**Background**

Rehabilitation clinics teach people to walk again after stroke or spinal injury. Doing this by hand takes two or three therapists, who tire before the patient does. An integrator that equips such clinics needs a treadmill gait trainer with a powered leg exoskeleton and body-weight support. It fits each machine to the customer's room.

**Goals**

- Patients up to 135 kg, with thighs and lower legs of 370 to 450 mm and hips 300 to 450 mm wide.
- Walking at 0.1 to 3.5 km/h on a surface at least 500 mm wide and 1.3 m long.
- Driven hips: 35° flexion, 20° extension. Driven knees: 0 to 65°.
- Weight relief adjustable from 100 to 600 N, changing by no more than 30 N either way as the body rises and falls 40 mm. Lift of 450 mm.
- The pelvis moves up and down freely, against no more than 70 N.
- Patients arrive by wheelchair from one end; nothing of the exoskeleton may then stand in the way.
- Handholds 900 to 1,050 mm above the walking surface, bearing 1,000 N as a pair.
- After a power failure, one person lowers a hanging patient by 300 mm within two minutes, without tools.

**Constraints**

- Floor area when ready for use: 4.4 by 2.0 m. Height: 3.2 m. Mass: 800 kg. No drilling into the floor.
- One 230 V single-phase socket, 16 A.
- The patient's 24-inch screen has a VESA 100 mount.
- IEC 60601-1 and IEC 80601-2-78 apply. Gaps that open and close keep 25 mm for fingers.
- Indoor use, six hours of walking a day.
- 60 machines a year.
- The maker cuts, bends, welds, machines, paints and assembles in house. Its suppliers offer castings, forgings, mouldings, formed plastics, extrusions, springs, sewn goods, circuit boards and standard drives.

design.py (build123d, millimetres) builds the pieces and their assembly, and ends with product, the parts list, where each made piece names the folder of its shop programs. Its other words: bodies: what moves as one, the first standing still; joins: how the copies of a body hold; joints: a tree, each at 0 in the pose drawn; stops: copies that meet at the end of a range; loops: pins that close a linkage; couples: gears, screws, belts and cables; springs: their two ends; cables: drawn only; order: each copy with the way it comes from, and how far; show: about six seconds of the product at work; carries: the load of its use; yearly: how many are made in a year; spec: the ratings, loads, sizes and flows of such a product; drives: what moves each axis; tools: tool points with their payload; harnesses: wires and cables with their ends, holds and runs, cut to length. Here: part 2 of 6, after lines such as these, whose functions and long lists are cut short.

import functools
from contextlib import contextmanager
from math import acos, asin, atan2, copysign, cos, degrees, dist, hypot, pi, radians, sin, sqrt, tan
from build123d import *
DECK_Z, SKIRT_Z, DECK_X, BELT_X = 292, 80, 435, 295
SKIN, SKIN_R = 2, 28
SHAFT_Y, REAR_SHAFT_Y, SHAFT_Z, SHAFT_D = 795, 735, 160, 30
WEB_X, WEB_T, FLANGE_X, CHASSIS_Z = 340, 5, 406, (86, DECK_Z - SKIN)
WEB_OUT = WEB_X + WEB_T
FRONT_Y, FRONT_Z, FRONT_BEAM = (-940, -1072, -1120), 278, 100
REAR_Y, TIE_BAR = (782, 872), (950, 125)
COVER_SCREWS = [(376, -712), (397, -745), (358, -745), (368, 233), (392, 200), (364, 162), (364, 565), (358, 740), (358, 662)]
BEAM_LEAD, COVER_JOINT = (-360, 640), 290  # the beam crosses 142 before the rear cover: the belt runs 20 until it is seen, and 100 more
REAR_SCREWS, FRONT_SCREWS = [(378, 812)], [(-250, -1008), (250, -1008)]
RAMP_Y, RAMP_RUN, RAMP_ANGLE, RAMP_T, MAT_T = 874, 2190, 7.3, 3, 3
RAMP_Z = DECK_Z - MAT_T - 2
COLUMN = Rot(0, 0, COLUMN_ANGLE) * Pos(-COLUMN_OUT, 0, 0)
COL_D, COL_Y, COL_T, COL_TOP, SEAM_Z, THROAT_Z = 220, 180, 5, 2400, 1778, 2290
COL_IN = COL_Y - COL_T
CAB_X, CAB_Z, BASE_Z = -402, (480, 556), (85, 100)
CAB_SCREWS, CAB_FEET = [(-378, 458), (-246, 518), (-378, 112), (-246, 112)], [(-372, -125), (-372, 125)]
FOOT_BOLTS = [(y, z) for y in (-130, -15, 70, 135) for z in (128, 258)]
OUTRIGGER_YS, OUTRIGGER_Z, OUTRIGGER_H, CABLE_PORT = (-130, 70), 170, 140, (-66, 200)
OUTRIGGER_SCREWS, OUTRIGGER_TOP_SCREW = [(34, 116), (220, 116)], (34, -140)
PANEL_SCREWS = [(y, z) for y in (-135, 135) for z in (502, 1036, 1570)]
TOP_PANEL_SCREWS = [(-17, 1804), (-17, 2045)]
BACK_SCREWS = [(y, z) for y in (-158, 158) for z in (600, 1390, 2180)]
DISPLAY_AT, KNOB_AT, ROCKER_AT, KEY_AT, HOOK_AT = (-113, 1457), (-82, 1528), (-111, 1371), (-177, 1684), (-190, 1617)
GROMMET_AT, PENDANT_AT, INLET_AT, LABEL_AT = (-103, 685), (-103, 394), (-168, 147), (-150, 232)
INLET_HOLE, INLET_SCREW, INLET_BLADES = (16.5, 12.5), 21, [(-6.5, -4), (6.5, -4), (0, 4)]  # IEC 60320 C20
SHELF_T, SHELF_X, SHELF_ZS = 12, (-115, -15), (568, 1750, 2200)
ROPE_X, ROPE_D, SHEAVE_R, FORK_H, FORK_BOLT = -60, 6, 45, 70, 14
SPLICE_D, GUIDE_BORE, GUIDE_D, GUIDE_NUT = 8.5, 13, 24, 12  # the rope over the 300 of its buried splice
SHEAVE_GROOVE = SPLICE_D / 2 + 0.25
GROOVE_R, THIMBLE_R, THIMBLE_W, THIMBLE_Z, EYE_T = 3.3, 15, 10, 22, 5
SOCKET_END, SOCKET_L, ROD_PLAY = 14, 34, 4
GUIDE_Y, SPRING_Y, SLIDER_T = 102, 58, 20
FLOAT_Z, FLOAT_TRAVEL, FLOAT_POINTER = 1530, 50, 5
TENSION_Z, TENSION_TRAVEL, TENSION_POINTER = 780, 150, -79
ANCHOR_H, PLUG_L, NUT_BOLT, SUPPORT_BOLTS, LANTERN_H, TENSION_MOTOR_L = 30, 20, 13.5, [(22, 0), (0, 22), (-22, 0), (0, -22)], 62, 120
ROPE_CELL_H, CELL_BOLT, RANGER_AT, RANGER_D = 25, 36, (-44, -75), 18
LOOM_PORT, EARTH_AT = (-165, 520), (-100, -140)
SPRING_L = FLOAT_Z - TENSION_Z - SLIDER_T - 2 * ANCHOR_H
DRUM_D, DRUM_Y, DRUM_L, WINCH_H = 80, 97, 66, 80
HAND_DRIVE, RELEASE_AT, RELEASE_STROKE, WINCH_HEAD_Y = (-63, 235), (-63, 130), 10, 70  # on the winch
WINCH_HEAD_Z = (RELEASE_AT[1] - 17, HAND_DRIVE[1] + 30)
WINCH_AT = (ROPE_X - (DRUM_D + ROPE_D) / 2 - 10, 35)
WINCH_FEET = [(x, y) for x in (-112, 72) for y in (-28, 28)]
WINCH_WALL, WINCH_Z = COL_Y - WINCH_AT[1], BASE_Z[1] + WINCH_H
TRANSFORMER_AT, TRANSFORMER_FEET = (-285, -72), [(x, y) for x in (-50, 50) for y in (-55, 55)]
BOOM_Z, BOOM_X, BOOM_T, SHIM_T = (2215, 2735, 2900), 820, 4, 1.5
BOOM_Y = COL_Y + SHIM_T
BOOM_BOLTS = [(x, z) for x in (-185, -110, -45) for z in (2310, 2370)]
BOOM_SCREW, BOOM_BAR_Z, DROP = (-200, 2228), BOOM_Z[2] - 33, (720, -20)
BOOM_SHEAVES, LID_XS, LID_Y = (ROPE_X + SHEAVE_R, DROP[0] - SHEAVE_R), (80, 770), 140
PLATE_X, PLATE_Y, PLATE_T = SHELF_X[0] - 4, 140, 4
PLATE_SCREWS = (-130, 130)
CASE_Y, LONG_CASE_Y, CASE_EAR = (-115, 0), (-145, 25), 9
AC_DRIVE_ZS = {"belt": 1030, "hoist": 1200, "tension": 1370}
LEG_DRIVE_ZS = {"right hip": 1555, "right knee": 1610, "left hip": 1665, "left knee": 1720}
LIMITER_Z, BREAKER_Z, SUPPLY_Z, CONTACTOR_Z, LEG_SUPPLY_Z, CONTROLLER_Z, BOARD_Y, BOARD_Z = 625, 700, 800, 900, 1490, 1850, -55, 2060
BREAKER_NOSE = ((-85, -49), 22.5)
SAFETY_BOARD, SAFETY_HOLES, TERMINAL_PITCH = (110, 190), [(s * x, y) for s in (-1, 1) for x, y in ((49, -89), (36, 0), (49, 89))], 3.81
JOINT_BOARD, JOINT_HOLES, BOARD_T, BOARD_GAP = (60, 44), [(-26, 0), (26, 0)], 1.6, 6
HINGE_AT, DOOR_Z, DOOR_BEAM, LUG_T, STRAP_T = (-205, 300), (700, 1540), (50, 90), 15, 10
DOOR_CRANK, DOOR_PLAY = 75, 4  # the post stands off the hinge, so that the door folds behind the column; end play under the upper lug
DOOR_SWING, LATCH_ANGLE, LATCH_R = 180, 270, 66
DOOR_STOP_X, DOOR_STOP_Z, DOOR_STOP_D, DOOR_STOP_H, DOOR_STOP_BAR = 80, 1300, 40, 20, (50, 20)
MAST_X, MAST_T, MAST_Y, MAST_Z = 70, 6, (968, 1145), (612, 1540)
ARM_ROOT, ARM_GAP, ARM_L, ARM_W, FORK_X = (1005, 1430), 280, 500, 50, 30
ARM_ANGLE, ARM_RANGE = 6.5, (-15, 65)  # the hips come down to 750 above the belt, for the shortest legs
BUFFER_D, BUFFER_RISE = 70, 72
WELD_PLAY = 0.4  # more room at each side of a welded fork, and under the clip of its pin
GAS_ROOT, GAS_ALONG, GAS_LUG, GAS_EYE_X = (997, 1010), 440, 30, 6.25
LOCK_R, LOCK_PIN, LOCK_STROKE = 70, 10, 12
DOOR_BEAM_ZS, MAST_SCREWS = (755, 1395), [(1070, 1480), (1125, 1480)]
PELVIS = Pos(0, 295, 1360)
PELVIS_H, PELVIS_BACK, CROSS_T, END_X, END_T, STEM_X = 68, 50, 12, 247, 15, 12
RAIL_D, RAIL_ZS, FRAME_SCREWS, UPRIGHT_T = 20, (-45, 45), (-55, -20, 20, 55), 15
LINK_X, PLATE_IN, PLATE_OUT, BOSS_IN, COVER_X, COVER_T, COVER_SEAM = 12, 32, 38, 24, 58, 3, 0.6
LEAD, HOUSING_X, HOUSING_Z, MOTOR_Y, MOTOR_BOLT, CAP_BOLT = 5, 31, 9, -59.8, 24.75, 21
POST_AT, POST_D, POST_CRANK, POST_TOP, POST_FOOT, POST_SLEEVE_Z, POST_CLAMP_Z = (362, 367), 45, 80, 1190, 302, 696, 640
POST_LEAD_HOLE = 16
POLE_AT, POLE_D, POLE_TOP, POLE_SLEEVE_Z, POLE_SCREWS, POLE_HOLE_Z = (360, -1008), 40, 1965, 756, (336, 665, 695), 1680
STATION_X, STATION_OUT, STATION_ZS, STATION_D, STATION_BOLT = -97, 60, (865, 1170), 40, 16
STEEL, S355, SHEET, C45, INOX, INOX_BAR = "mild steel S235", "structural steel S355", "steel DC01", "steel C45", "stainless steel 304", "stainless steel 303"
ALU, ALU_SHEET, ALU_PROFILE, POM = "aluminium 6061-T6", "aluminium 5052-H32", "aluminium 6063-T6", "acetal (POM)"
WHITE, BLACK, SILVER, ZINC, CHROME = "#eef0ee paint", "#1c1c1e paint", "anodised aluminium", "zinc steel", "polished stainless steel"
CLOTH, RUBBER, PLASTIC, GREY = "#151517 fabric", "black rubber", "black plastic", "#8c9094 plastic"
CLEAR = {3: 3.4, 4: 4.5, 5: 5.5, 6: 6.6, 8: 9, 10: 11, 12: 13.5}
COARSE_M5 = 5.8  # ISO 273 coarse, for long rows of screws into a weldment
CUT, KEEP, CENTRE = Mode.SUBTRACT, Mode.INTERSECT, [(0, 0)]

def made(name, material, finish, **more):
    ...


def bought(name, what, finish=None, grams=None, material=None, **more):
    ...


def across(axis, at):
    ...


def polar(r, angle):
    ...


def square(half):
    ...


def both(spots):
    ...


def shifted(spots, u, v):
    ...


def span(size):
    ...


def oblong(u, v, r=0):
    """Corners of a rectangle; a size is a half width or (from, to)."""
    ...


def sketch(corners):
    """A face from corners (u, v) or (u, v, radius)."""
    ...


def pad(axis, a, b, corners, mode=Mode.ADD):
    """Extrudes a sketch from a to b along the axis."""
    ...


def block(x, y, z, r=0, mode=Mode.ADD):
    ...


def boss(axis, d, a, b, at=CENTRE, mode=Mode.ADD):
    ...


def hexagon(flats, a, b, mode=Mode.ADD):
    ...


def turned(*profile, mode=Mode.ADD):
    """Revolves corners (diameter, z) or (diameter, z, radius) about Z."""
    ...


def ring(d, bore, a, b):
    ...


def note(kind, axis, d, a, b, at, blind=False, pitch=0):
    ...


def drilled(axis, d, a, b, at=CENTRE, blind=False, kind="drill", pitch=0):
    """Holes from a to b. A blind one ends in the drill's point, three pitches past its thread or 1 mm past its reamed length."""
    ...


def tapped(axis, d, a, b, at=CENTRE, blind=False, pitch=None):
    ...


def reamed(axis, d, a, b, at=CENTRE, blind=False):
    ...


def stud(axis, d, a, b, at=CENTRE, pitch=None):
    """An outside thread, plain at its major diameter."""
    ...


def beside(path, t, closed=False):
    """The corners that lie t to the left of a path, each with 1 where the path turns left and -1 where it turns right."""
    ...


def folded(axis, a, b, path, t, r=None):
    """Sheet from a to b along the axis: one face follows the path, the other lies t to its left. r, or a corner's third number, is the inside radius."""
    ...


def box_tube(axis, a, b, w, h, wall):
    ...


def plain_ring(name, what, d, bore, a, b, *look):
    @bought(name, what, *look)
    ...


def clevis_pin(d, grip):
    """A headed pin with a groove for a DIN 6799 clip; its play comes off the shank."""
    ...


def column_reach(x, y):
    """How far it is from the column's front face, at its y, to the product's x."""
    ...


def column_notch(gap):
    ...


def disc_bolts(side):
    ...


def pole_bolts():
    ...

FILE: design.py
def side_cover(side, start=-SHAFT_Y, end=REAR_Y[0] - 1):
    with BuildPart() as p:
        folded("Y", start, end, [(side * BELT_X, DECK_Z), (side * DECK_X, DECK_Z), (side * DECK_X, SKIRT_Z)], -side * SKIN, SKIN_R - SKIN)
        if side < 0:  # room for the outrigger and the column's corner
            block((-DECK_X, SKIN_R + 1 - DECK_X), (DECK_X - COL_Y * sqrt(2) + 20, DECK_X + COL_Y * sqrt(2) + 4), (SKIRT_Z, DECK_Z), mode=CUT)
            pad("Z", DECK_Z - SKIN, DECK_Z, column_notch(2), CUT)
            drilled("Z", 13, DECK_Z, DECK_Z - SKIN, [BEAM_LEAD])
        drilled("Z", COARSE_M5, DECK_Z, DECK_Z - SKIN, [(side * x, y) for x, y in COVER_SCREWS if start < y < end])
        if end > POST_AT[1]:
            drilled("Z", 11, DECK_Z, DECK_Z - SKIN, disc_bolts(side))
            drilled("Z", 30, DECK_Z, DECK_Z - SKIN, [(side * POST_AT[0], POST_AT[1])])
    return p.part


@made("Side cover right", SHEET, WHITE)
def make_side_cover_right():
    return side_cover(-1)


@made("Side cover left", SHEET, WHITE)
def make_side_cover_left():
    return side_cover(1, start=COVER_JOINT)


@made("Drive cover", SHEET, WHITE)
def make_drive_cover():  # it comes off the drive belt while the handrail stands
    return side_cover(1, end=COVER_JOINT - 0.6)


def cover_nose(side):
    """The side cover's end, curved round the front wheel. Its origin is on the front shaft, at the cover's outer face."""
    r, drop, wide = DECK_Z - SHAFT_Z, SKIRT_Z - SHAFT_Z, DECK_X - BELT_X
    with BuildPart() as p:
        for inset, lip, mode in ((0, 0, Mode.ADD), (SKIN, 16, Mode.ADD), (SKIN + 2.5, 16, CUT)):
            shape = [(lip + 40, drop), (lip + 40, r - inset), (inset - r, r - inset, r - inset), (inset - r, drop)]
            lump = Solid.extrude(across("X", -side * inset) * sketch(shape), (side * (inset - wide), 0, 0))
            crest = [e for e in lump.faces().sort_by(Axis.X)[-(side > 0)].edges() if e.center().Y < lip + 39 and e.center().Z > drop + 1]
            add(lump.fillet(SKIN_R - inset, crest).split(across("Y", lip)), mode=mode)
        block((-side * wide, side * (WEB_OUT + 65 - DECK_X)), (-r - 1, 40 - r), (drop, 24), mode=CUT)  # the chassis passes to the front beam
    return p.part


@made("Cover nose right", "ABS", WHITE)
def make_cover_nose_right():
    return cover_nose(-1)


@made("Cover nose left", "ABS", WHITE)
def make_cover_nose_left():
    return cover_nose(1)


@made("Outrigger cover", SHEET, WHITE)
def make_outrigger_cover():
    edge, skirt = SKIN_R - DECK_X, column_reach(-DECK_X, -COL_Y) - 3
    tangent = SKIN_R - COL_Y
    with BuildPart() as p:
        folded("X", 2, skirt, [(tangent + 1, DECK_Z), (-COL_Y, DECK_Z), (-COL_Y, SKIRT_Z)], SKIN, SKIN_R - SKIN)
        pad("Z", DECK_Z - SKIN, DECK_Z, [(2, tangent), (skirt, tangent), (skirt, column_reach(edge, skirt)), (2, column_reach(edge, 2))])
        drilled("Y", CLEAR[5], -COL_Y, SKIN - COL_Y, OUTRIGGER_SCREWS)
        drilled("Z", CLEAR[5], DECK_Z, DECK_Z - SKIN, [OUTRIGGER_TOP_SCREW])
    return p.part


@made("Rear cover", SHEET, WHITE)
def make_rear_cover():
    with BuildPart() as p:
        folded("Y", *REAR_Y, [(-DECK_X, SKIRT_Z), (-DECK_X, DECK_Z), (DECK_X, DECK_Z), (DECK_X, SKIRT_Z)], -SKIN, SKIN_R - SKIN)
        drilled("Z", CLEAR[5], DECK_Z, DECK_Z - SKIN, both(REAR_SCREWS))
    return p.part


FRONT_PATH = [(FRONT_Y[0], FRONT_Z - 24), (FRONT_Y[0], FRONT_Z), (FRONT_Y[1], FRONT_Z), (FRONT_Y[2], SKIRT_Z)]


@made("Front cover", SHEET, WHITE)
def make_front_cover():
    with BuildPart() as p:
        folded("X", -DECK_X, DECK_X, FRONT_PATH, SKIN, 4)
        drilled("Z", 11, FRONT_Z, FRONT_Z - SKIN, pole_bolts())
        drilled("Z", CLEAR[5], FRONT_Z, FRONT_Z - SKIN, FRONT_SCREWS)
        drilled("Z", 40, FRONT_Z, FRONT_Z - SKIN, [POLE_AT])
    return p.part


@made("Front cover end", SHEET, WHITE)
def make_front_cover_end():
    _, back, front, foot = beside(FRONT_PATH, SKIN)
    with BuildPart() as p:
        pad("X", -SKIN / 2, SKIN / 2, [(back[0], foot[1]), (*back[:2], 4), (*front[:2], 4), foot[:2]])
    return p.part


RAMP = Pos(0, RAMP_Y, RAMP_Z) * Rot(-RAMP_ANGLE, 0, 0)


@made("Ramp", ALU_SHEET, BLACK)
def make_ramp():
    """Drawn with its deck level; its sides taper so that they stand on the floor."""
    level = lambda y, z: tuple((RAMP.inverse() * Pos(0, y, z)).position)[1:]
    heel, toe = level(RAMP_Y, 0), level(RAMP_Y + RAMP_RUN - 120, 0)
    with BuildPart() as p:
        folded("Y", 0, toe[0], [(-DECK_X, heel[1]), (-DECK_X, 0), (DECK_X, 0), (DECK_X, heel[1])], -RAMP_T, 4)
        pad("X", -DECK_X, DECK_X, [(0, 0), (0, -10), heel, toe, (toe[0], 0)], KEEP)
        block(DECK_X - 10, (toe[0], RAMP_RUN + 30), (-RAMP_T, 0))
        for side in (-1, 1):
            drilled("X", CLEAR[10], side * DECK_X, side * (DECK_X - RAMP_T), [level(*TIE_BAR)])
    return p.part


@made("Ramp rib", ALU_PROFILE, BLACK)
def make_ramp_rib():
    with BuildPart() as p:
        box_tube("X", 10 - DECK_X, DECK_X - 10, 30, 40, 3)
    return p.part


@made("Ramp toe rib", ALU_PROFILE, BLACK)
def make_ramp_toe_rib():  # under a wheel it beds on the floor
    with BuildPart() as p:
        box_tube("X", 10 - DECK_X, DECK_X - 10, 30, 20, 3)
    return p.part


@made("Ramp mat", "rubber NR", "#6c6c6c rubber")
def make_ramp_mat():
    with BuildPart() as p:
        block(DECK_X - 35, (0, RAMP_RUN + 30), (0, MAT_T), 2)
    return p.part


def beam_end(name, what, finish, wide):
    @bought(name, what, finish, material="PBT-GF30")
    def make_beam_end():
        with BuildPart() as p:
            block(8, (-34, 8), (0, 2), 2)
            block((-8, wide - 8), (-34, -10), (2, 14), 1)
            drilled("Z", CLEAR[5], 2, 0)
        return p.part
    return make_beam_end


make_light_beam = beam_end("Light beam", "retro-reflective light sensor 24 V, PNP, with foot and M8 socket", GREY, 16)
make_reflector = beam_end("Reflector", "prism reflector with foot", "white plastic", 6)


# ======== Column and foot cabinet, in the column's frame
def column_side(side):
    y, inner, low = side * COL_Y, side * COL_IN, BASE_Z[1]
    front, back = -SKIN, SKIN - COL_D
    with BuildPart() as p:
        pad("Y", y, inner, oblong((-COL_D, 0), (SKIRT_Z, COL_TOP)))
        for x, way, (a, b), wide in ((front, 1, (DECK_Z + 6, SEAM_Z - 6), 58), (back, -1, (CAB_Z[1] + 8, BOOM_Z[0] - 8), 35)):
            block((x - way * 13, x + way * 3), (y, inner), (a - 5, b + 5), mode=CUT)
            folded("Z", a, b, [(x - way * 20, y), (x, y), (x, y - side * wide)], -side * way * COL_T, 5)
        tapped("X", 5, front, front - COL_T, [(u, z) for u, z in PANEL_SCREWS if u * side > 0])
        tapped("X", 5, back, back + COL_T, [(u, z) for u, z in BACK_SCREWS if u * side > 0])
        drilled("Y", CLEAR[4], y, inner, TOP_PANEL_SCREWS)
        drilled("Y", CLEAR[10], y, inner, BOOM_BOLTS)
        tapped("Y", 5, y, inner, [BOOM_SCREW])
        if side < 0:
            for d, at in ((22.5, KNOB_AT), (22.5, KEY_AT), (20, GROMMET_AT), (22.5, PENDANT_AT)):
                drilled("Y", d, y, inner, [at])
            for size, at in (((38, 31), DISPLAY_AT), ((7, 10), ROCKER_AT), (INLET_HOLE, INLET_AT)):
                pad("Y", y, inner, shifted(oblong(*size, 1), *at), CUT)
            tapped("Y", 3, y, inner, shifted(both([(INLET_SCREW, 0)]), *INLET_AT))
            drilled("Y", CLEAR[8], y, inner, [(STATION_X + x, z + 15) for x in span(STATION_BOLT) for z in STATION_ZS])
        else:
            drilled("Y", 45, y, inner, [LOOM_PORT])
            reamed("Y", 14, y, inner, shifted([HAND_DRIVE], WINCH_AT[0], WINCH_Z))
            drilled("Y", 12, y, inner, shifted([RELEASE_AT], WINCH_AT[0], WINCH_Z))
    return p.part


@made("Column side near", STEEL, WHITE)
def make_column_side_near():
    return column_side(-1)


@made("Column side far", STEEL, WHITE)
def make_column_side_far():
    return column_side(1)


@made("Column base", STEEL, WHITE)
def make_column_base():
    low, top = BASE_Z
    with BuildPart() as p:
        block((CAB_X + SKIN, -15), COL_IN, BASE_Z)
        tapped("Z", 16, top, low, CAB_FEET)
        tapped("Z", 8, top, low, shifted(WINCH_FEET, *WINCH_AT) + shifted(TRANSFORMER_FEET, *TRANSFORMER_AT))
        tapped("Z", 5, top, low, [EARTH_AT])
    return p.part


@made("Column foot plate", STEEL, WHITE)
def make_column_foot_plate():
    with BuildPart() as p:
        pad("X", -15, 0, oblong(COL_IN, (BASE_Z[0], DECK_Z)))
        boss("X", 70, -15, 0, [CABLE_PORT], CUT)
        boss("X", 15, -15, 0, FOOT_BOLTS, CUT)
    return p.part


@made("Column skid", STEEL, "#c9c3a6 paint")
def make_column_skid():
    with BuildPart() as p:
        box_tube("Y", -100, 100, 80, 80, 4)
    return p.part


CAB_PATH = [(CAB_X, SKIRT_Z), (CAB_X, CAB_Z[0]), (-COL_D - 1, CAB_Z[1])]


@made("Cabinet hood", SHEET, WHITE)
def make_cabinet_hood():
    with BuildPart() as p:
        folded("Y", SKIN - COL_Y, COL_Y - SKIN, CAB_PATH, -SKIN, 3)
        for z in range(150, 290, 16):  # air inlet
            pad("X", CAB_X, CAB_X + SKIN, oblong(100, (z, z + 6), 3), CUT)
    return p.part


@made("Cabinet frame", STEEL, WHITE)
def make_cabinet_frame():
    _, eave, ridge = beside(CAB_PATH, -SKIN)
    corners = [(eave[0], BASE_Z[1]), (ridge[0], BASE_Z[1]), ridge[:2], (*eave[:2], 3)]
    with BuildPart() as p:
        pad("Y", -COL_T / 2, COL_T / 2, corners)
        pad("Y", -COL_T / 2, COL_T / 2, [(u, v, 15) for u, v, _ in beside(corners, 40, True)], CUT)
        tapped("Y", 5, -COL_T / 2, COL_T / 2, CAB_SCREWS)
    return p.part


@made("Cabinet panel", SHEET, WHITE)
def make_cabinet_panel():
    with BuildPart() as p:
        pad("Y", -SKIN / 2, SKIN / 2, [CAB_PATH[0], (*CAB_PATH[1], 5), CAB_PATH[2], (-COL_D - 1, SKIRT_Z)])
        drilled("Y", CLEAR[5], -SKIN / 2, SKIN / 2, CAB_SCREWS)
    return p.part


SCALE_TICKS = [(TENSION_POINTER + 12, TENSION_Z + z) for z in range(-TENSION_TRAVEL, TENSION_TRAVEL + 1, 25)]
SCALE_TICKS += [(FLOAT_POINTER + 12, FLOAT_Z + z) for z in range(-FLOAT_TRAVEL, FLOAT_TRAVEL + 1, 25)]
TICK_L = 22


@made("Front panel", SHEET, WHITE)
def make_front_panel():
    with BuildPart() as p:
        pad("X", -SKIN, 0, oblong(COL_IN - 1, (DECK_Z + 1, SEAM_Z - 2), 2))
        drilled("X", CLEAR[5], 0, -SKIN, PANEL_SCREWS)
        for y, z, travel in ((TENSION_POINTER, TENSION_Z, TENSION_TRAVEL), (FLOAT_POINTER, FLOAT_Z, FLOAT_TRAVEL)):
            pad("X", -SKIN, 0, shifted(oblong(5.5, travel + 20, 5.5), y, z), CUT)
        for y, z in SCALE_TICKS:
            block((-0.3, 0), (y, y + TICK_L), (z - 0.25, z + 0.25), mode=CUT)
    return p.part


@made("Top panel", SHEET, WHITE)
def make_top_panel():
    with BuildPart() as p:
        folded("Z", SEAM_Z + 2, THROAT_Z - 2, [(-30, -COL_IN), (0, -COL_IN), (0, COL_IN), (-30, COL_IN)], SKIN)
        for side in (-1, 1):
            drilled("Y", 5.4, side * COL_IN, side * (COL_IN - SKIN), TOP_PANEL_SCREWS)  # for M4 clinch nuts
    return p.part


@made("Back panel", SHEET, WHITE)
def make_back_panel():
    with BuildPart() as p:
        pad("X", 0, SKIN, oblong(COL_IN - 1, (CAB_Z[1] + 2, BOOM_Z[0] - 2), 2))
        drilled("X", COARSE_M5, 0, SKIN, BACK_SCREWS)
        (left, right), high = BREAKER_NOSE
        pad("X", 0, SKIN, shifted(oblong((left - 1, right + 1), high + 1, 1), 0, BREAKER_Z), CUT)  # main switch
        for z in range(2000, 2140, 16):  # air outlet
            pad("X", 0, SKIN, oblong(100, (z, z + 6), 3), CUT)
    return p.part


def shelf(front=SHELF_X[1]):
    block((SHELF_X[0], front), COL_IN, (0, SHELF_T))
    tapped("X", 5, SHELF_X[0], SHELF_X[0] + 11, [(y, SHELF_T / 2) for y in PLATE_SCREWS], blind=True)


@made("Lower shelf", STEEL, WHITE)
def make_lower_shelf():
    with BuildPart() as p:
        shelf()
        drilled("Z", CLEAR[8], SHELF_T, 0, [(ROPE_X, y) for y in span(GUIDE_Y)])
        boss("Z", 36.2, 0, SHELF_T, [(ROPE_X, 0)], CUT)
        tapped("Z", 4, SHELF_T, 0, shifted(SUPPORT_BOLTS, ROPE_X, 0))
        drilled("Z", CLEAR[5], SHELF_T, 0, shifted(square(MOTOR_BOLT), ROPE_X, 0))
        block((ROPE_X - 16, ROPE_X + 12), (3 * SHEAVE_R - 16, 3 * SHEAVE_R + 26), (0, SHELF_T), 12, CUT)
    return p.part


@made("Middle shelf", STEEL, WHITE)
def make_middle_shelf():
    with BuildPart() as p:
        shelf()
        drilled("Z", 13, SHELF_T, 0, [(ROPE_X, y) for y in span(GUIDE_Y)])
        drilled("Z", 24, SHELF_T, 0, [(ROPE_X, k * SHEAVE_R) for k in (-1, 1, 3)])
        tapped("Z", RANGER_D, SHELF_T, 0, [RANGER_AT], pitch=1)
    return p.part


@made("Top shelf", STEEL, WHITE)
def make_top_shelf():
    with BuildPart() as p:
        shelf(-32)
        drilled("Z", 24, SHELF_T, 0, [(ROPE_X, (DROP[1] - SHEAVE_R) / 2)])
        drilled("Z", CLEAR[8], SHELF_T, 0, [(ROPE_X, 2 * SHEAVE_R + y) for y in span(CELL_BOLT)])
    return p.part


# ======== Boom
BOOM_UNDER = [(0, THROAT_Z), (BOOM_Z[1] - THROAT_Z, BOOM_Z[1]), (BOOM_X - 3, BOOM_Z[1])]
BOOM_OVER = [(-COL_D, BOOM_Z[0]), (-COL_D, BOOM_Z[1] + 20), (-60, BOOM_Z[2]), (BOOM_X, BOOM_Z[2]), (BOOM_X, BOOM_Z[1])]


@made("Boom cheek", STEEL, WHITE)
def make_boom_cheek():
    lip = 40
    with BuildPart() as p:
        pad("Y", -BOOM_T / 2, BOOM_T / 2, [*[(*c, 8) for c in BOOM_OVER], (*BOOM_UNDER[1], 8), (lip, THROAT_Z + lip), (lip, BOOM_Z[0], 15)])
        drilled("Y", CLEAR[10], -BOOM_T / 2, BOOM_T / 2, BOOM_BOLTS)
        drilled("Y", CLEAR[5], -BOOM_T / 2, BOOM_T / 2, [BOOM_SCREW])
        drilled("Y", 12, -BOOM_T / 2, BOOM_T / 2, [(lip - 18, BOOM_Z[0] + 18)])
    return p.part


@made("Boom throat", STEEL, WHITE)
def make_boom_throat():
    with BuildPart() as p:
        folded("Y", -BOOM_Y, BOOM_Y, [(4, THROAT_Z + 4), *BOOM_UNDER[1:]], BOOM_T, 8)
        drilled("Z", GUIDE_D + 0.5, BOOM_Z[1], BOOM_Z[1] + BOOM_T, [DROP])
    return p.part


@made("Boom shim", SHEET, WHITE)
def make_boom_shim():  # its gauge is picked to fill the gap between the two weldments
    with BuildPart() as p:
        pad("Y", -SHIM_T / 2, SHIM_T / 2, oblong((-COL_D, 0), (BOOM_Z[0], COL_TOP), 2))
        drilled("Y", 13, -SHIM_T / 2, SHIM_T / 2, [*BOOM_BOLTS, BOOM_SCREW])
    return p.part


@made("Boom lid", SHEET, WHITE)
def make_boom_lid():
    with BuildPart() as p:
        folded("Y", 0.5 - BOOM_Y, BOOM_Y - 0.5, BOOM_OVER, -SKIN, 6)
        for side in (-1, 1):
            block((-COL_D, SKIN - COL_D), (side * (COL_IN - 1), side * BOOM_Y), (BOOM_Z[0], COL_TOP + 1), mode=CUT)
        drilled("Z", CLEAR[5], BOOM_Z[2], BOOM_Z[2] - SKIN, [(x, y) for x in LID_XS for y in span(LID_Y)])
    return p.part


@made("Lid bar", STEEL, WHITE)
def make_lid_bar():
    with BuildPart() as p:
        block(15, BOOM_Y, (-8, 0))
        tapped("Z", 5, 0, -8, [(0, y) for y in span(LID_Y)])
    return p.part


@made("Sheave bar", STEEL, WHITE)
def make_sheave_bar():
    with BuildPart() as p:
        block(30, BOOM_Y, (0, 20))
        drilled("Z", CLEAR[8], 20, 0, [(x, DROP[1]) for x in span(FORK_BOLT)])
    return p.part


# ======== Weight support
def rope_groove(d, pitch_r, r=GROOVE_R):
    """The corners of a round-bottomed groove in a rim of diameter d."""
    root = 2 * pitch_r - ROPE_D
    return [(d, -r), (root, -r, r), (root, r, r), (d, r)]


@made("Sheave", ALU, SILVER)
def make_sheave():  # its groove takes the splice, which reaches the drop sheave when the empty hanger is parked
    with BuildPart() as p:
        turned((35, -8), (100, -8), *rope_groove(100, SHEAVE_R, SHEAVE_GROOVE), (100, 8), (41, 8), (39.98, 7.5), (39.98, -6), (35, -6))
    return p.part


@made("Rope guide", POM, PLASTIC)
def make_rope_guide():
    """The splice runs through it freely, between two flared mouths."""
    end, mouth = BOOM_T + GUIDE_NUT + 2, GUIDE_BORE + 4
    with BuildPart() as p:
        turned((0, -3), (31, -3), (32, -2.5), (32, 0), (GUIDE_D, 0), (GUIDE_D, 1), (GUIDE_D - 2.3, 1), (GUIDE_D - 2.3, BOOM_T), (0, BOOM_T))
        stud("Z", GUIDE_D, end, BOOM_T, pitch=1.5)
        turned((0, -3), (mouth, -3), (GUIDE_BORE, 2), (GUIDE_BORE, end - 5), (mouth, end), (0, end), mode=CUT)
    return p.part


@bought("Rope guide nut", f"ISO4035 M{GUIDE_D}x1.5")
def make_guide_nut():
    with BuildPart() as p:
        hexagon(36, 0, GUIDE_NUT)
        boss("Z", GUIDE_D, 0, GUIDE_NUT, mode=CUT)
    return p.part


@made("Sheave fork", ALU, SILVER)
def make_sheave_fork():
    """Its origin is on the sheave's axle, along x; it hangs from the face above."""
    with BuildPart() as p:
        pad("Y", -22, 22, [(-20, -20), (-11, -20), (-11, 53, 7), (11, 53, 7), (11, -20), (20, -20), (20, FORK_H), (-20, FORK_H)])
        reamed("X", 17, 20, -20)
        tapped("Z", 8, FORK_H, 53, [(0, y) for y in span(FORK_BOLT)])
    return p.part


@made("Sheave spacer", ALU, SILVER)
def make_sheave_spacer():
    with BuildPart() as p:
        ring(23, 17.1, 0, 4.95)
    return p.part


@made("Sheave pin", INOX_BAR, "stainless steel")
def make_sheave_pin():
    return clevis_pin(17, 40)


@bought("Rope load cell", "flat bridge load cell 10 kN with amplifier, 0 to 5 V, with lead", "stainless steel", 700, INOX)
def make_rope_load_cell():
    with BuildPart() as p:
        block(20, CELL_BOLT + 12, (0, ROPE_CELL_H), 6)
        tapped("Z", 8, ROPE_CELL_H, 0, [(0, y) for y in span(CELL_BOLT)])
        boss("Z", 14, ROPE_CELL_H - 10, ROPE_CELL_H, [(0, y) for y in span(FORK_BOLT)], CUT)
        drilled("Z", CLEAR[8], ROPE_CELL_H, 0, [(0, y) for y in span(FORK_BOLT)])
    return p.part


@bought("Travel sensor", "laser distance sensor M18x1, class 1, spot 5 mm, 30 to 400 mm, 24 V, 0 to 5 V, with M12 socket", "stainless steel", 60, INOX)
def make_travel_sensor():
    """Its beam passes 9 clear of the upper stop collar, and meets the float plate 142 to 242 away."""
    with BuildPart() as p:
        stud("Z", RANGER_D, 0, -30, pitch=1)
        hexagon(24, 0, 4)
        boss("Z", RANGER_D, 4, 22)
    return p.part


def guide_rod(name, length):
    @bought(name, f"hardened and ground shaft 20 h6 x {length}, ends tapped M8", "chrome", material="hardened shaft steel")
    def make_guide_rod():
        with BuildPart() as p:
            turned((0, 0), (18, 0), (20, 1), (20, length - 1), (18, length), (0, length))
            tapped("Z", 8, 0, 20)
            tapped("Z", 8, length, length - 20)
        return p.part
    return make_guide_rod


make_spring_rod, make_width_rail = guide_rod("Spring guide rod", SHELF_ZS[1] - SHELF_ZS[0] - SHELF_T - SOCKET_END - ROD_PLAY), guide_rod("Width rail", 2 * END_X)


@made("Rod socket", C45, ZINC)
def make_rod_socket():
    """A guide rod's upper end floats in it, and so takes up the scatter of the welded shelves."""
    with BuildPart() as p:
        turned((0, 0), (31, 0), (32, -0.5), (32, -SOCKET_L), (21.05, -SOCKET_L), (20.05, 0.5 - SOCKET_L), (20.05, -SOCKET_END), (0, -SOCKET_END))
        tapped("Z", 10, 0, -SOCKET_END)
    return p.part


PROP_Z = FLOAT_Z + FLOAT_TRAVEL + SLIDER_T / 2 + 15  # on the float's upper stop collar


@made("Collar prop", C45, ZINC)
def make_collar_prop():
    """It stands between the collar and the rod's socket, so that the collar can't slip under a hanging patient."""
    with BuildPart() as p:
        ring(30, 20.3, 0, SHELF_ZS[1] - SOCKET_L - PROP_Z)
    return p.part


def slider(pointer):
    block(28, GUIDE_Y + 20, SLIDER_T / 2, 6)
    reamed("Z", 23, SLIDER_T / 2, -SLIDER_T / 2, [(0, y) for y in span(GUIDE_Y)])
    drilled("Z", CLEAR[8], SLIDER_T / 2, -SLIDER_T / 2, [(0, y) for y in span(SPRING_Y)])
    drilled("X", 5, 28, 18, [(pointer, 0)], blind=True)


@made("Float plate", ALU, SILVER)
def make_float_plate():
    with BuildPart() as p:
        slider(FLOAT_POINTER)
        drilled("Z", CLEAR[8], SLIDER_T / 2, -SLIDER_T / 2, [(0, y) for y in span(FORK_BOLT)])
    return p.part


@made("Tension plate", ALU, SILVER)
def make_tension_plate():
    with BuildPart() as p:
        slider(TENSION_POINTER)
        boss("Z", 28.1, -SLIDER_T / 2, SLIDER_T / 2, mode=CUT)
        tapped("Z", 5, SLIDER_T / 2, -SLIDER_T / 2, square(NUT_BOLT))
    return p.part


make_pointer = plain_ring("Pointer", "slotted spring pin ISO 8752 5 x 40", 5.1, 3, 0, 40, "#c0281e paint", None, C45)


SPRING_D, SPRING_WIRE = 39, 5
SPRING_BORE = SPRING_D - 2 * SPRING_WIRE


@bought("Spring anchor", "screw-in end plug for a 5 x 39 extension spring, four turns, stem tapped M8", ZINC, material=C45)
def make_spring_anchor():  # its round thread is drawn plain
    with BuildPart() as p:
        hexagon(17, 0, ANCHOR_H - 4)
        turned((0, ANCHOR_H - 4), (36, ANCHOR_H - 4), (36, ANCHOR_H), (SPRING_BORE, ANCHOR_H), (SPRING_BORE, ANCHOR_H + PLUG_L), (0, ANCHOR_H + PLUG_L))
        tapped("Z", 8, 0, 20)
    return p.part

@bought("Unloading spring", "extension spring 5 x 39 x 470, wound open without initial tension, with plain ends for screw-in plugs, DIN 2097, 84 working coils, 1.93 N/mm", "blackened steel", 1540, "spring steel")
def make_unloading_spring():  # 650 MPa in the coils at full stretch, and no hooks to break; its coils are drawn as a tube
    with BuildPart() as p:
        ring(SPRING_D, SPRING_BORE, 0, SPRING_L)
    return p.part


TENSION_SCREW, SCREW_SUPPORT = "ball screw 16 x 5 x 470 with flanged nut and machined end", "fixed-end support unit FK12 with angular contact bearings and lock nut"
TENSION_SERVO = "AC servo motor 230 V 400 W, 1.27 N m, 3.8 peak, 60 flange, with one-cable encoder and brake"
WINCH = ("worm gear motor 50:1, AC servo 230 V 750 W, with one-cable encoder, power-off brake, two limit switches, and a self-holding hand drive"
         " (5 N m load-pressure brake), which its latching release couples before it lifts the motor's brake")


@bought("Tension screw", TENSION_SCREW, "steel", 640, "bearing steel 100Cr6")
def make_tension_screw():
    with BuildPart() as p:
        turned((0, -58), (10, -58), (10, -36), (12, -36), (12, 0), (16, 0), (16, 390), (0, 390))  # FK12 end: the lock nut passes over the 10 mm journal
        note("thread", "Z", 12, -36, -22, CENTRE, pitch=1)
    return p.part


@bought("Tension nut", TENSION_SCREW, "steel", 200, "bearing steel 100Cr6")
def make_tension_nut():
    with BuildPart() as p:
        turned((16.06, -30), (28, -30), (28, 0), (48, 0), (48, 10), (16.06, 10))
        drilled("Z", CLEAR[5], 10, 0, square(NUT_BOLT))
    return p.part


@bought("Screw support", SCREW_SUPPORT, "blackened steel", 250, C45)
def make_screw_support():
    with BuildPart() as p:
        turned((19, -12), (36, -12), (36, 0), (54, 0), (54, 15), (19, 15))
        drilled("Z", CLEAR[4], 15, 0, SUPPORT_BOLTS)
    return p.part


@bought("Screw support inner ring", SCREW_SUPPORT, "steel", 40, "bearing steel 100Cr6")
def make_support_ring():
    with BuildPart() as p:
        ring(18.9, 12, -20, 15)
        note("tap", "Z", 12, -20, -8, CENTRE, pitch=1)  # its lock nut
    return p.part


@bought("Coupling", "jaw coupling with clamp hubs, 30 x 35, bores 10 and 14", SILVER, 50, ALU)
def make_coupling():
    with BuildPart() as p:
        turned((14, 0), (30, 0), (30, 35), (10, 35), (10, 17), (14, 17))
        block((0, 9.3), 2.5, (0, 17), mode=CUT)
    return p.part


@made("Motor lantern", ALU, SILVER)
def make_motor_lantern():
    with BuildPart() as p:
        block(31, 31, (0, LANTERN_H), 5)
        boss("Z", 50, 0, LANTERN_H, mode=CUT)
        drilled("Z", CLEAR[5], LANTERN_H, 0, square(MOTOR_BOLT))
        drilled("X", 25, 31, 18, [(0, LANTERN_H / 2)])  # for the coupling's key
    return p.part


@bought("Tension motor", TENSION_SERVO, BLACK, 1500, ALU)
def make_tension_motor():
    return servo_case(TENSION_MOTOR_L)


@bought("Tension motor rotor", TENSION_SERVO, "steel", 100, C45)
def make_tension_motor_rotor():
    return servo_rotor()


@bought("Winch motor", WINCH, "#3d6fa3 paint", 9500, ALU)
def make_winch_motor():
    """Its origin is on the output axis, along y; the motor stands upright behind the worm wheel."""
    with BuildPart() as p:
        block((-122, 82), 40, (-WINCH_H, 12 - WINCH_H), 6)
        pad("Y", -52, 52, oblong((-100, 60), (12 - WINCH_H, 72), 20))
        block((-103, -23), 40, (72, 235), 10)
        pad("Y", 34, WINCH_HEAD_Y, oblong((-93, -33), WINCH_HEAD_Z, 6))  # hand drive with its load-pressure brake, and geared limit switches
        boss("Y", 28.06, WINCH_HEAD_Y - 20.05, WINCH_HEAD_Y, [HAND_DRIVE], CUT)
        boss("Y", 14.06, WINCH_HEAD_Y - 30, WINCH_HEAD_Y, [RELEASE_AT], CUT)
        boss("Y", 25.06, -40, 52, mode=CUT)
        boss("Y", 81, -12.05, 12.05, mode=CUT)
        drilled("Z", CLEAR[8], 12 - WINCH_H, -WINCH_H, WINCH_FEET)
    return p.part


@bought("Winch shaft", WINCH, "steel", 650, C45)
def make_winch_shaft():
    start = DRUM_Y - WINCH_AT[1]
    with BuildPart() as p:
        boss("Y", 25, -39.9, start + DRUM_L - 1)
        boss("Y", 34, 53, start)
        boss("Y", 80, -12, 12)  # worm wheel
        block((10, 15.5), (start, start + DRUM_L - 6), 3.98)  # key DIN 6885, 8 h9
        tapped("Y", 10, start + DRUM_L - 1, start + DRUM_L - 26)
    return p.part


@bought("Winch hand hub", WINCH, "steel", 150, C45)
def make_winch_hand_hub():
    with BuildPart() as p:
        turned((0, -20), (28, -20), (28, 24), (12.02, 24), (12.02, 0), (0, 0))
        tapped("X", 6, 14, 4, [(0, 12)])
    return p.part


@bought("Winch release pin", WINCH, "steel", 40, C45)
def make_winch_release_pin():
    with BuildPart() as p:
        boss("Z", 14, -30, 10)
        tapped("Z", 8, 10, -6)
    return p.part


@bought("Release knob", "pull rod M8 x 100 with red ball knob DIN 319", "#d8261e plastic", 55, STEEL)
def make_release_knob():
    with BuildPart() as p:
        turned((0, 0), (10, 0), (10, 76), (25, 76, 7), (25, 100, 12), (0, 100))
        stud("Z", 8, 0, -12)
    return p.part


LOWERING_L = WINCH_WALL - WINCH_HEAD_Y + 30


@made("Lowering shaft", C45, ZINC)
def make_lowering_shaft():
    with BuildPart() as p:
        boss("Z", 12, 0, LOWERING_L)
        for z in (0, LOWERING_L - 24):  # flats for the set screws
            block((5, 6), 6, (z, z + 24), mode=CUT)
    return p.part


@made("Winch drum", ALU, SILVER)
def make_winch_drum():
    with BuildPart() as p:
        turned((25.04, 0), (108, 0), (108, 8), (DRUM_D, 8), (DRUM_D, DRUM_L - 8), (108, DRUM_L - 8), (108, DRUM_L), (25.04, DRUM_L))
        block((0, 15.8), 4, (0, DRUM_L), mode=CUT)
        drilled("Z", ROPE_D + 0.5, DRUM_L, DRUM_L - 8, [(0, DRUM_D / 2 + 5)])  # the rope's end is knotted behind this hole; five turns always stay on
    return p.part


make_drum_washer = plain_ring("Drum washer", "large washer DIN 440 for M10", 34, 11, 0, 3, ZINC, 19, STEEL)


# ======== Electrical equipment
def panel_case(name, what, finish, grams, high, deep, sides=CASE_Y, toggle=False):
    """A unit on the electrical plate: it stands out along its z, and its sockets face +x. A long one has its ears above and below."""
    ears = [(sides[0] - CASE_EAR, 0), (sides[1] + CASE_EAR, 0)] if sides == CASE_Y else [(sides[0] + 30, high / 2 + CASE_EAR), (sides[1] - 30, -high / 2 - CASE_EAR)]

    @bought(name, what, finish, grams, "PC-ABS V0")
    def make_panel_case():
        with BuildPart() as p:
            for x, y in ears:
                pad("Z", 0, 3, oblong((x - 15, x + 15), (0, y + copysign(7, y)), 3) if y else oblong((sum(sides) / 2, x + copysign(7, x)), 15, 3))
            block(sides, high / 2, (0, deep), 3)
            for x in range(sides[0] + 8, sides[0] + 50, 9):
                block((x, x + 4), high / 2, (deep - 8, deep), mode=CUT)
            if toggle:  # through the back panel
                block(*BREAKER_NOSE, (0, COL_D + PLATE_X + 1))
                block(BREAKER_NOSE[0], 4, (0, COL_D + PLATE_X + 10), 2)
            drilled("Z", CLEAR[4], 3, 0, ears)
        return p.part
    make_panel_case.ears, make_panel_case.sides = ears, sides
    return make_panel_case


DARK = "#33363a plastic"
make_servo_drive = panel_case("Servo drive", "AC servo drive 230 V 750 W, 170 x 150 x 65, CANopen, two-channel safe torque off, limit inputs, brake output", DARK, 1600, 150, 65, LONG_CASE_Y)
make_belt_drive = panel_case("Belt servo drive", "AC servo drive 230 V 1.5 kW, 170 x 150 x 85, CANopen with switchable terminator, two-channel safe torque off, brake output", DARK, 2100, 150, 85, LONG_CASE_Y)
make_leg_drive = panel_case("Leg servo drive", "DC servo drive 48 V, 10 A, 30 A peak, CANopen, two-channel safe torque off, brake chopper", DARK, 350, 45, 80)
make_leg_supply = panel_case("Leg power supply", "medical power supply 230 V to 48 V 1000 W, 2 MOPP, two outputs fused 12 A", "#aeb2b5 plastic", 850, 43, 85, LONG_CASE_Y)
make_breaker = panel_case("Mains breaker", "two-pole main switch and circuit breaker C13 230 V with medical mains filter", "#d9dad6 plastic", 480, 50, 75, toggle=True)
make_limiter = panel_case("Inrush limiter", "inrush current limiter for transformers, 230 V 16 A, limits to 23 A, with bypass relay", "#d9dad6 plastic", 220, 36, 60)
make_contactor = panel_case("Drive contactor", "safety contactor 230 V 20 A, coil 24 V, with fused distribution terminals", "#d9dad6 plastic", 620, 70, 85)
make_power_supply = panel_case("Power supply", "medical power supply 230 V to 24 V 8 A with fuse", "#aeb2b5 plastic", 520, 50, 85)
make_controller = panel_case("Motion controller", "fanless real-time controller 24 V 20 W, two CAN ports with switchable terminators, Ethernet and HDMI", DARK, 800, 90, 80)
CASES = {"limiter": (make_limiter, LIMITER_Z), "breaker": (make_breaker, BREAKER_Z), "supply": (make_power_supply, SUPPLY_Z), "contactor": (make_contactor, CONTACTOR_Z),
         "leg supply": (make_leg_supply, LEG_SUPPLY_Z), "controller": (make_controller, CONTROLLER_Z),
         **{f"{axis} drive": (make_belt_drive if axis == "belt" else make_servo_drive, z) for axis, z in AC_DRIVE_ZS.items()},
         **{f"{axis} drive": (make_leg_drive, z) for axis, z in LEG_DRIVE_ZS.items()}}
CASE_SCREWS = [(u, z - v) for make, z in CASES.values() for u, v in make.ears]


@bought("Transformer", "medical isolating transformer 230 V / 230 V 2500 VA with thermal fuse", "#4a4c50 paint", 19000, STEEL)
def make_transformer():
    with BuildPart() as p:
        block(62, 66, (0, 4), 5)
        pad("Y", -43, 43, [(-45, 4), (45, 4), (100, 60, 60), (100, 215, 95), (-100, 215, 95), (-100, 60, 60)])
        block(30, 20, (215, 235), 2)
        drilled("Z", CLEAR[8], 4, 0, TRANSFORMER_FEET)
    return p.part


@made("Electrical plate", "galvanised steel DX51D", ZINC)
def make_electrical_plate():
    with BuildPart() as p:
        pad("X", 0, PLATE_T, oblong(PLATE_Y, (SHELF_ZS[0] - 6, SHELF_ZS[2] + SHELF_T + 2), 3))
        drilled("X", CLEAR[5], 0, PLATE_T, [(y, z + SHELF_T / 2) for y in PLATE_SCREWS for z in SHELF_ZS])
        tapped("X", 4, 0, PLATE_T, CASE_SCREWS)
        tapped("X", 3, 0, PLATE_T, shifted(SAFETY_HOLES, BOARD_Y, BOARD_Z))
    return p.part


@made("Safety board", "FR4", "green")
def make_safety_board():  # stop chain relays and the 24 V distribution
    with BuildPart() as p:
        block(SAFETY_BOARD[0] / 2, SAFETY_BOARD[1] / 2, (0, BOARD_T))
        drilled("Z", 3.2, BOARD_T, 0, SAFETY_HOLES)
    return p.part


def snap_in(size, depth):
    """The body of a panel part behind the column's wall, with its two spring catches."""
    block(size[0] - 0.1, size[1] - 0.1, (-depth, 0), 1.2)
    pad("Y", -3, 3, [(-size[0] - 0.6, -COL_T), (size[0] + 0.6, -COL_T), (size[0] - 0.2, -COL_T - 6), (0.2 - size[0], -COL_T - 6)])


def round_snap_in(d, depth):
    turned((0, 0), (d - 0.2, 0), (d - 0.2, -COL_T), (d + 1.2, -COL_T), (d - 0.4, -COL_T - 5), (d - 0.4, -depth), (0, -depth))


DISPLAY = "snap-in panel display 3.2 inch, 24 V 2 W, CAN"


@bought("Column display", DISPLAY, GREY, 120, "ABS")
def make_column_display():
    with BuildPart() as p:
        block(43, 36, (0, 4), 3)
        snap_in((38, 31), 24)
        block(32, 24, (3, 4), mode=CUT)
    return p.part


@bought("Column display glass", DISPLAY, "#8fc3ff plastic", material="glass")
def make_column_display_glass():
    with BuildPart() as p:
        block(32, 24, (3, 4))
    return p.part


@bought("Unloading knob", "snap-in rotary encoder 24 V with 50 mm knob", PLASTIC, 60, "ABS")
def make_unloading_knob():
    with BuildPart() as p:
        turned((0, 0), (48, 0), (48, 24, 12), (0, 24))
        round_snap_in(22.5, 25)
    return p.part


@bought("Key switch", "snap-in key switch 22 mm, 24 V, with key", "chrome", 50, "zinc")
def make_key_switch():
    with BuildPart() as p:
        turned((0, 0), (30, 0), (28, 14, 2), (0, 14))
        round_snap_in(22.5, 25)
        pad("Y", -1, 1, oblong(11, (13, 38), 8))
    return p.part


@bought("Rocker switch", "snap-in rocker switch 24 V 6 A, for panels to 6 mm", PLASTIC, 6, "PA6")
def make_rocker_switch():
    with BuildPart() as p:
        block(8.5, 11.5, (0, 2), 1)
        pad("X", -5.5, 5.5, [(-8, 2), (8, 2), (8, 6.5), (0, 3.5), (-8, 3)])
        snap_in((7, 10), 16)
    return p.part


@bought("Mains inlet", "screw-flange appliance inlet IEC 60320 C20, 250 V 16 A", PLASTIC, 25, "PA6 V0")
def make_mains_inlet():
    with BuildPart() as p:
        block(INLET_SCREW + 5, 17, (0, 3), 8)
        block(INLET_HOLE[0] - 0.25, INLET_HOLE[1] - 0.25, (-22, 0), 2)
        block(14.5, 10.5, (-17, 3), 3.5, CUT)  # IEC 60320 C20
        for at in INLET_BLADES:
            pad("Z", -17, -2, shifted(oblong(2.5, 1), *at))
        drilled("Z", CLEAR[3], 3, 0, both([(INLET_SCREW, 0)]))
    return p.part


@bought("Mains plug", "moulded cord connector IEC 60320 C19, 250 V 16 A", PLASTIC, 45, "PVC")
def make_mains_plug():
    with BuildPart() as p:
        block(14, 10, (-17, 3), 4)  # IEC 60320 C19
        block(17, 13.5, (3, 30), 5)
        for at in INLET_BLADES:
            pad("Z", -17, -1, shifted(oblong(2.48, 0.98), *at), CUT)
    return p.part


@bought("Pendant socket", "snap-in three-pole socket 22 mm, 24 V, with solder tags and the cord's moulded angle plug", "#d9dad6 plastic", 18, "PA6")
def make_pendant_socket():
    with BuildPart() as p:
        turned((0, 0), (30, 0), (30, 6), (20, 8), (20, 26, 5), (0, 26))
        boss("Y", 15, 0, 22, [(0, 17)])
        round_snap_in(22.5, 14)
    return p.part


def grommet(hole, wall, bore):
    @bought(f"Grommet {hole}", f"rubber grommet for a {hole} mm hole", RUBBER, material="rubber EPDM")
    def make_grommet():
        with BuildPart() as p:
            turned((bore, 2), (hole + 6, 2, 1), (hole + 6, 0), (hole, 0), (hole, -wall), (hole + 1.6, -wall), (hole, -wall - 2), (bore, -wall - 2))
        return p.part
    return make_grommet


make_small_grommet, make_loom_grommet = grommet(20, COL_T, 14), grommet(45, COL_T, 38)
make_motor_grommet, make_post_grommet = grommet(50, WEB_T, 43), grommet(POST_LEAD_HOLE, WEB_T, 12)


@bought("Earth screw", "earth terminal screw M5 x 12 with captive serrated lock washer", "brass", material="brass")
def make_earth_screw():
    with BuildPart() as p:
        boss("Z", 10, 0, 1)
        hexagon(8, 1, 4.5)
        stud("Z", 5, 0, -12)
    return p.part


@bought("Tie mount", "self-adhesive cable tie mount 28 x 28", PLASTIC, material="PA6")
def make_tie_mount():
    with BuildPart() as p:
        block(14, 14, (0, 2), 3)
        block(5, 6, (2, 6))
        block(2.6, 6, (2, 4), mode=CUT)
    return p.part


@bought("Pendant hook", "self-adhesive hook", "white plastic", material="ABS")
def make_pendant_hook():
    with BuildPart() as p:
        block(9, 20, (0, 3), 8)
        pad("X", -3, 3, [(-16, 3), (-16, 16, 6), (0, 16), (0, 12), (-12, 12, 2), (-12, 3)])
    return p.part


@made("Rating plate", ALU_SHEET, SILVER)
def make_rating_plate():
    with BuildPart() as p:
        block(46, 47, (0, 0.5), 3)
    return p.part


# ======== Swing door: the hinge's frame has the column's axes, and the door points along its y
HINGE = COLUMN * Pos(*HINGE_AT)
LUG_BACK, DOOR_POST = COL_Y + STRAP_T - HINGE_AT[1], 60
LUG_ZS = (DOOR_Z[0] - 2 * LUG_T - 1, DOOR_Z[1] + LUG_T + 1 + DOOR_PLAY)
DOOR_REACH = column_reach(-MAST_X, HINGE_AT[0] + DOOR_CRANK) - HINGE_AT[1]
STRAP_X = (0, 120)


@made("Hinge strap", STEEL, WHITE)
def make_hinge_strap():
    with BuildPart() as p:
        block(STRAP_X, (-STRAP_T, 0), (LUG_ZS[0] - 60, SHELF_ZS[1] + 20))
    return p.part


def hinge_lug():
    """Both lugs, and likewise both ends of the door, are reamed in line after welding."""
    pad("Z", 0, LUG_T, [(STRAP_X[0] + 8, LUG_BACK), (STRAP_X[1] - 8, LUG_BACK), (30, -15, 20), (30, 30, 18), (-30, 30, 18), (-30, -82, 15)])
    reamed("Z", 20, LUG_T, 0)
    tapped("X", 6, 30, 8, [(0, LUG_T / 2)])


@made("Lower hinge lug", STEEL, WHITE)
def make_lower_hinge_lug():
    with BuildPart() as p:
        hinge_lug()
    return p.part


@made("Upper hinge lug", STEEL, WHITE)
def make_upper_hinge_lug():
    with BuildPart() as p:
        hinge_lug()
        tapped("Z", 16, LUG_T, 0, [polar(LATCH_R, LATCH_ANGLE)], pitch=1.5)
    return p.part


@made("Door stop bar", STEEL, WHITE)
def make_door_stop_bar():
    deep, high = DOOR_STOP_BAR
    with BuildPart() as p:
        block(DOOR_STOP_X + DOOR_STOP_D / 2, (0, deep), high / 2)
        tapped("Y", 10, deep, deep - 22, both([(DOOR_STOP_X, 0)]), blind=True)
    return p.part


@bought("Door buffer", f"rubber stop buffer {DOOR_STOP_D} x {DOOR_STOP_H}, 70 Shore A, 700 N/mm, 15 J, on a steel disc with stud M10 x 28", RUBBER, 60, "rubber NR")
def make_door_buffer():
    """The door's post meets one at each end of the swing. It is screwed out until the latch just drops in, and locked by its nut."""
    with BuildPart() as p:
        turned((0, 0), (DOOR_STOP_D, 0), (DOOR_STOP_D, DOOR_STOP_H, 2), (0, DOOR_STOP_H))
        stud("Z", 10, 0, -28)
    return p.part


@made("Hinge pin", INOX_BAR, "stainless steel")
def make_hinge_pin():
    with BuildPart() as p:
        turned((0, 4), (26, 4), (27, 3.5), (27, 0), (19.97, 0), (19.97, -38), (18, -39), (0, -39))
        turned((16, -4.4), (21, -4.4), (21, -10.6), (16, -10.6), mode=CUT)  # the set screw stands in this groove, so the pin can't drop out
    return p.part


@made("Door post", STEEL, WHITE)
def make_door_post():
    with BuildPart() as p:
        box_tube("Z", *DOOR_Z, DOOR_POST + 10, DOOR_POST, 4)
    return p.part


@made("Door foot", STEEL, WHITE)
def make_door_foot():
    with BuildPart() as p:
        block((-30, DOOR_CRANK + 41), 36, (0, LUG_T), 12)
        reamed("Z", 23, 0, LUG_T)
    return p.part


@made("Latch sector", STEEL, WHITE)
def make_latch_sector():
    with BuildPart() as p:
        pad("Z", 0, LUG_T, [(DOOR_CRANK + 41, -40, 12), (DOOR_CRANK + 41, 40, 12), (20, 82, 30), (-62, 82, 60), (-62, -82, 60), (20, -82, 30)])
        reamed("Z", 23, LUG_T, 0)
        drilled("Z", LOCK_PIN + 0.2, LUG_T, 0, [polar(LATCH_R, LATCH_ANGLE - swing) for swing in (0, DOOR_SWING)])
    return p.part


@made("Door beam", STEEL, WHITE)
def make_door_beam():
    with BuildPart() as p:
        box_tube("Y", DOOR_POST / 2, DOOR_REACH + 30, *DOOR_BEAM, 3)
        pad("Z", -50, 50, [(-30, DOOR_REACH + 30), (30, DOOR_REACH - 30), (30, DOOR_REACH + 40)], CUT)
        drilled("Z", 5, -DOOR_BEAM[1] / 2, 3 - DOOR_BEAM[1] / 2, [(0, 120)])  # vent
    return p.part


# ======== Mast and parallelogram
MAST_PATH = [(MAST_Y[1], MAST_Z[1]), (MAST_Y[0], MAST_Z[1], 67), (MAST_Y[0], 815, 12), (MAST_Y[0] - 40, 775, 12), (MAST_Y[0] - 40, MAST_Z[0], 12), (MAST_Y[1], MAST_Z[0])]
MAST_IN, MAST_GRIP, GAS_FORK_X = MAST_X - MAST_T, 2 * MAST_X + WELD_PLAY, LINK_X - WELD_PLAY / 2
ARM_ROOTS = [ARM_ROOT, (ARM_ROOT[0], ARM_ROOT[1] - ARM_GAP)]
ARM_TIPS = [(y - ARM_L * cos(radians(ARM_ANGLE)), z + ARM_L * sin(radians(ARM_ANGLE))) for y, z in ARM_ROOTS]
BUFFER_AT = (ARM_ROOT[0] + ((ARM_W + BUFFER_D) / 2 - BUFFER_RISE * cos(radians(ARM_RANGE[1]))) / sin(radians(ARM_RANGE[1])), ARM_ROOT[1] + BUFFER_RISE)


def gas_tip(angle):
    """Where the gas spring's upper pin lies when the arms stand at this angle."""
    return tuple((Pos(0, *ARM_ROOTS[1]) * Rot(-angle, 0, 0) * Pos(0, -GAS_ALONG, -ARM_W / 2 - GAS_LUG)).position)[1:]


GAS_SHUT, GAS_DRAWN = (dist(GAS_ROOT, gas_tip(angle)) for angle in (ARM_RANGE[0], ARM_ANGLE))


@made("Mast cheek", STEEL, WHITE)
def make_mast_cheek():
    with BuildPart() as p:
        pad("X", -MAST_T / 2, MAST_T / 2, [(y, z, *[inside + 3 for inside in r]) for y, z, *r in MAST_PATH])
        drilled("X", 16.2, MAST_T / 2, -MAST_T / 2, [*ARM_ROOTS, BUFFER_AT])
        tapped("X", 6, MAST_T / 2, -MAST_T / 2, MAST_SCREWS)  # for the lifting lugs with which the door is hung; screws then close them
    return p.part


def mast_rim(side):
    with BuildPart() as p:
        folded("X", side * 0.75, side * MAST_IN, MAST_PATH, 3)
        block(FORK_X + 2, (MAST_Y[0] - 1, MAST_Y[1] - 60), (GAS_ROOT[1] - GAS_LUG, MAST_Z[1] + 1), mode=CUT)
    return p.part


@made("Mast rim right", STEEL, WHITE)
def make_mast_rim_right():
    return mast_rim(-1)


@made("Mast rim left", STEEL, WHITE)
def make_mast_rim_left():
    return mast_rim(1)


@made("Mast back", STEEL, WHITE)
def make_mast_back():
    with BuildPart() as p:
        block(MAST_IN, (-3, 0), (MAST_Z[0] + 3, MAST_Z[1] - 3))
        pad("Y", -3, 0, oblong(40, (GAS_ROOT[1] - 25, GAS_ROOT[1] + 50), 15), CUT)  # hand hole for the gas spring's pin
    return p.part


@made("Mast shelf", STEEL, WHITE)
def make_mast_shelf():
    with BuildPart() as p:
        block(MAST_IN, 30, (-10, 0))
    return p.part


@made("Mast boss", STEEL, WHITE)
def make_mast_boss():
    with BuildPart() as p:
        ring(34, 16.2, 0, MAST_IN - FORK_X - WELD_PLAY)
    return p.part


@made("Spring lug", STEEL, WHITE)
def make_spring_lug():
    with BuildPart() as p:
        pad("X", -2.5, 2.5, [(-22, -GAS_LUG), (22, -GAS_LUG), (12, 14, 10), (-12, 14, 10)])
        drilled("X", 10.2, 2.5, -2.5)
    return p.part


@made("Buffer roller", "TPU", "#6b7043 rubber")
def make_buffer_roller():
    end = FORK_X - 0.2
    with BuildPart() as p:
        ring(BUFFER_D, 16, -end, end)
    return p.part


@made("Lift arm", STEEL, WHITE)
def make_lift_arm():
    with BuildPart() as p:
        box_tube("Y", -ARM_L - 24, 24, ARM_W, ARM_W, 2.5)
        drilled("X", 30, ARM_W / 2, -ARM_W / 2, [(0, 0), (-ARM_L, 0)])
        drilled("X", LOCK_PIN + 0.5, -ARM_W / 2, 2.5 - ARM_W / 2, [(LOCK_R - ARM_L, 0)])  # for the lock pin
    return p.part


@made("Arm boss", STEEL, WHITE)
def make_arm_boss():
    with BuildPart() as p:
        ring(29.8, 18, 1.1 - FORK_X, FORK_X - 1.1)
    return p.part


@bought("Mast pin", "headed hinge pin 16 x 145 with ring groove", "stainless steel", material=INOX_BAR)
def make_mast_pin():
    return clevis_pin(16, MAST_GRIP)


@bought("Pelvis pin", "headed hinge pin 16 x 95 with ring groove", "stainless steel", material=INOX_BAR)
def make_pelvis_pin():
    return clevis_pin(16, 2 * (FORK_X + UPRIGHT_T))


# Through 0.27:1 it bears the 500 N of frame and orthoses within 25 N from -5 to 22 degrees, and its seals hold back 15 N, so the frame floats with the pelvis
GAS_SPRING = "low-friction gas spring 14/40, undamped, stroke 165, 1700 N open, 1880 N shut, 50 N of seal friction, with eyes 12.5 wide and trimming valve"


@bought("Gas spring", GAS_SPRING, WHITE, 900, STEEL)
def make_gas_spring():
    with BuildPart() as p:
        pad("X", -GAS_EYE_X, GAS_EYE_X, oblong(10, (-26, 11), 9))
        turned((0, -24), (40, -24, 6), (40, 50 - GAS_SHUT), (14.06, 50 - GAS_SHUT), (14.06, -60), (0, -60))
        boss("X", 10.04, -7, 7, mode=CUT)
    return p.part


@bought("Gas spring rod", GAS_SPRING, "chrome", 380, C45)
def make_gas_spring_rod():
    with BuildPart() as p:
        pad("X", -GAS_EYE_X, GAS_EYE_X, oblong(10, (-11, 30), 9))
        boss("Z", 14, 28, GAS_SHUT - 60)
        boss("X", 10.04, -7, 7, mode=CUT)
    return p.part


# ======== Pelvic frame: its origin is on the width screw
PELVIS_PINS = shifted(ARM_TIPS, -PELVIS.position.Y, -PELVIS.position.Z)
LOCK_AT = tuple(Vector(*PELVIS_PINS[0]) + Vector(*polar(LOCK_R, -ARM_RANGE[1])))[:2]


@made("Pelvis cross plate", ALU, WHITE)
def make_pelvis_cross_plate():
    with BuildPart() as p:
        pad("Y", 0, CROSS_T, oblong(END_X + END_T, PELVIS_H, 2))
        drilled("Y", CLEAR[8], 0, CROSS_T, [(x, z) for x in (*span(END_X + END_T / 2), *span(FORK_X + UPRIGHT_T / 2), 0) for z in FRAME_SCREWS])
        for side in (-1, 1):
            pad("Y", 0, CROSS_T, oblong((side * 160, side * 215), 42, 12), CUT)
    return p.part


def pelvis_rib(half, corners):
    pad("X", -half, half, [(PELVIS_BACK, -PELVIS_H), (PELVIS_BACK, PELVIS_H), *corners])
    tapped("Y", 8, PELVIS_BACK, PELVIS_BACK - 16, [(0, z) for z in FRAME_SCREWS], blind=True)


@made("Pelvis end plate", ALU, WHITE)
def make_pelvis_end_plate():
    with BuildPart() as p:
        pelvis_rib(END_T / 2, [(-40, PELVIS_H, 8), (-40, -PELVIS_H, 8)])
        drilled("X", CLEAR[8], END_T / 2, -END_T / 2, [(0, z) for z in RAIL_ZS])
        reamed("X", 14, END_T / 2, -END_T / 2)
    return p.part
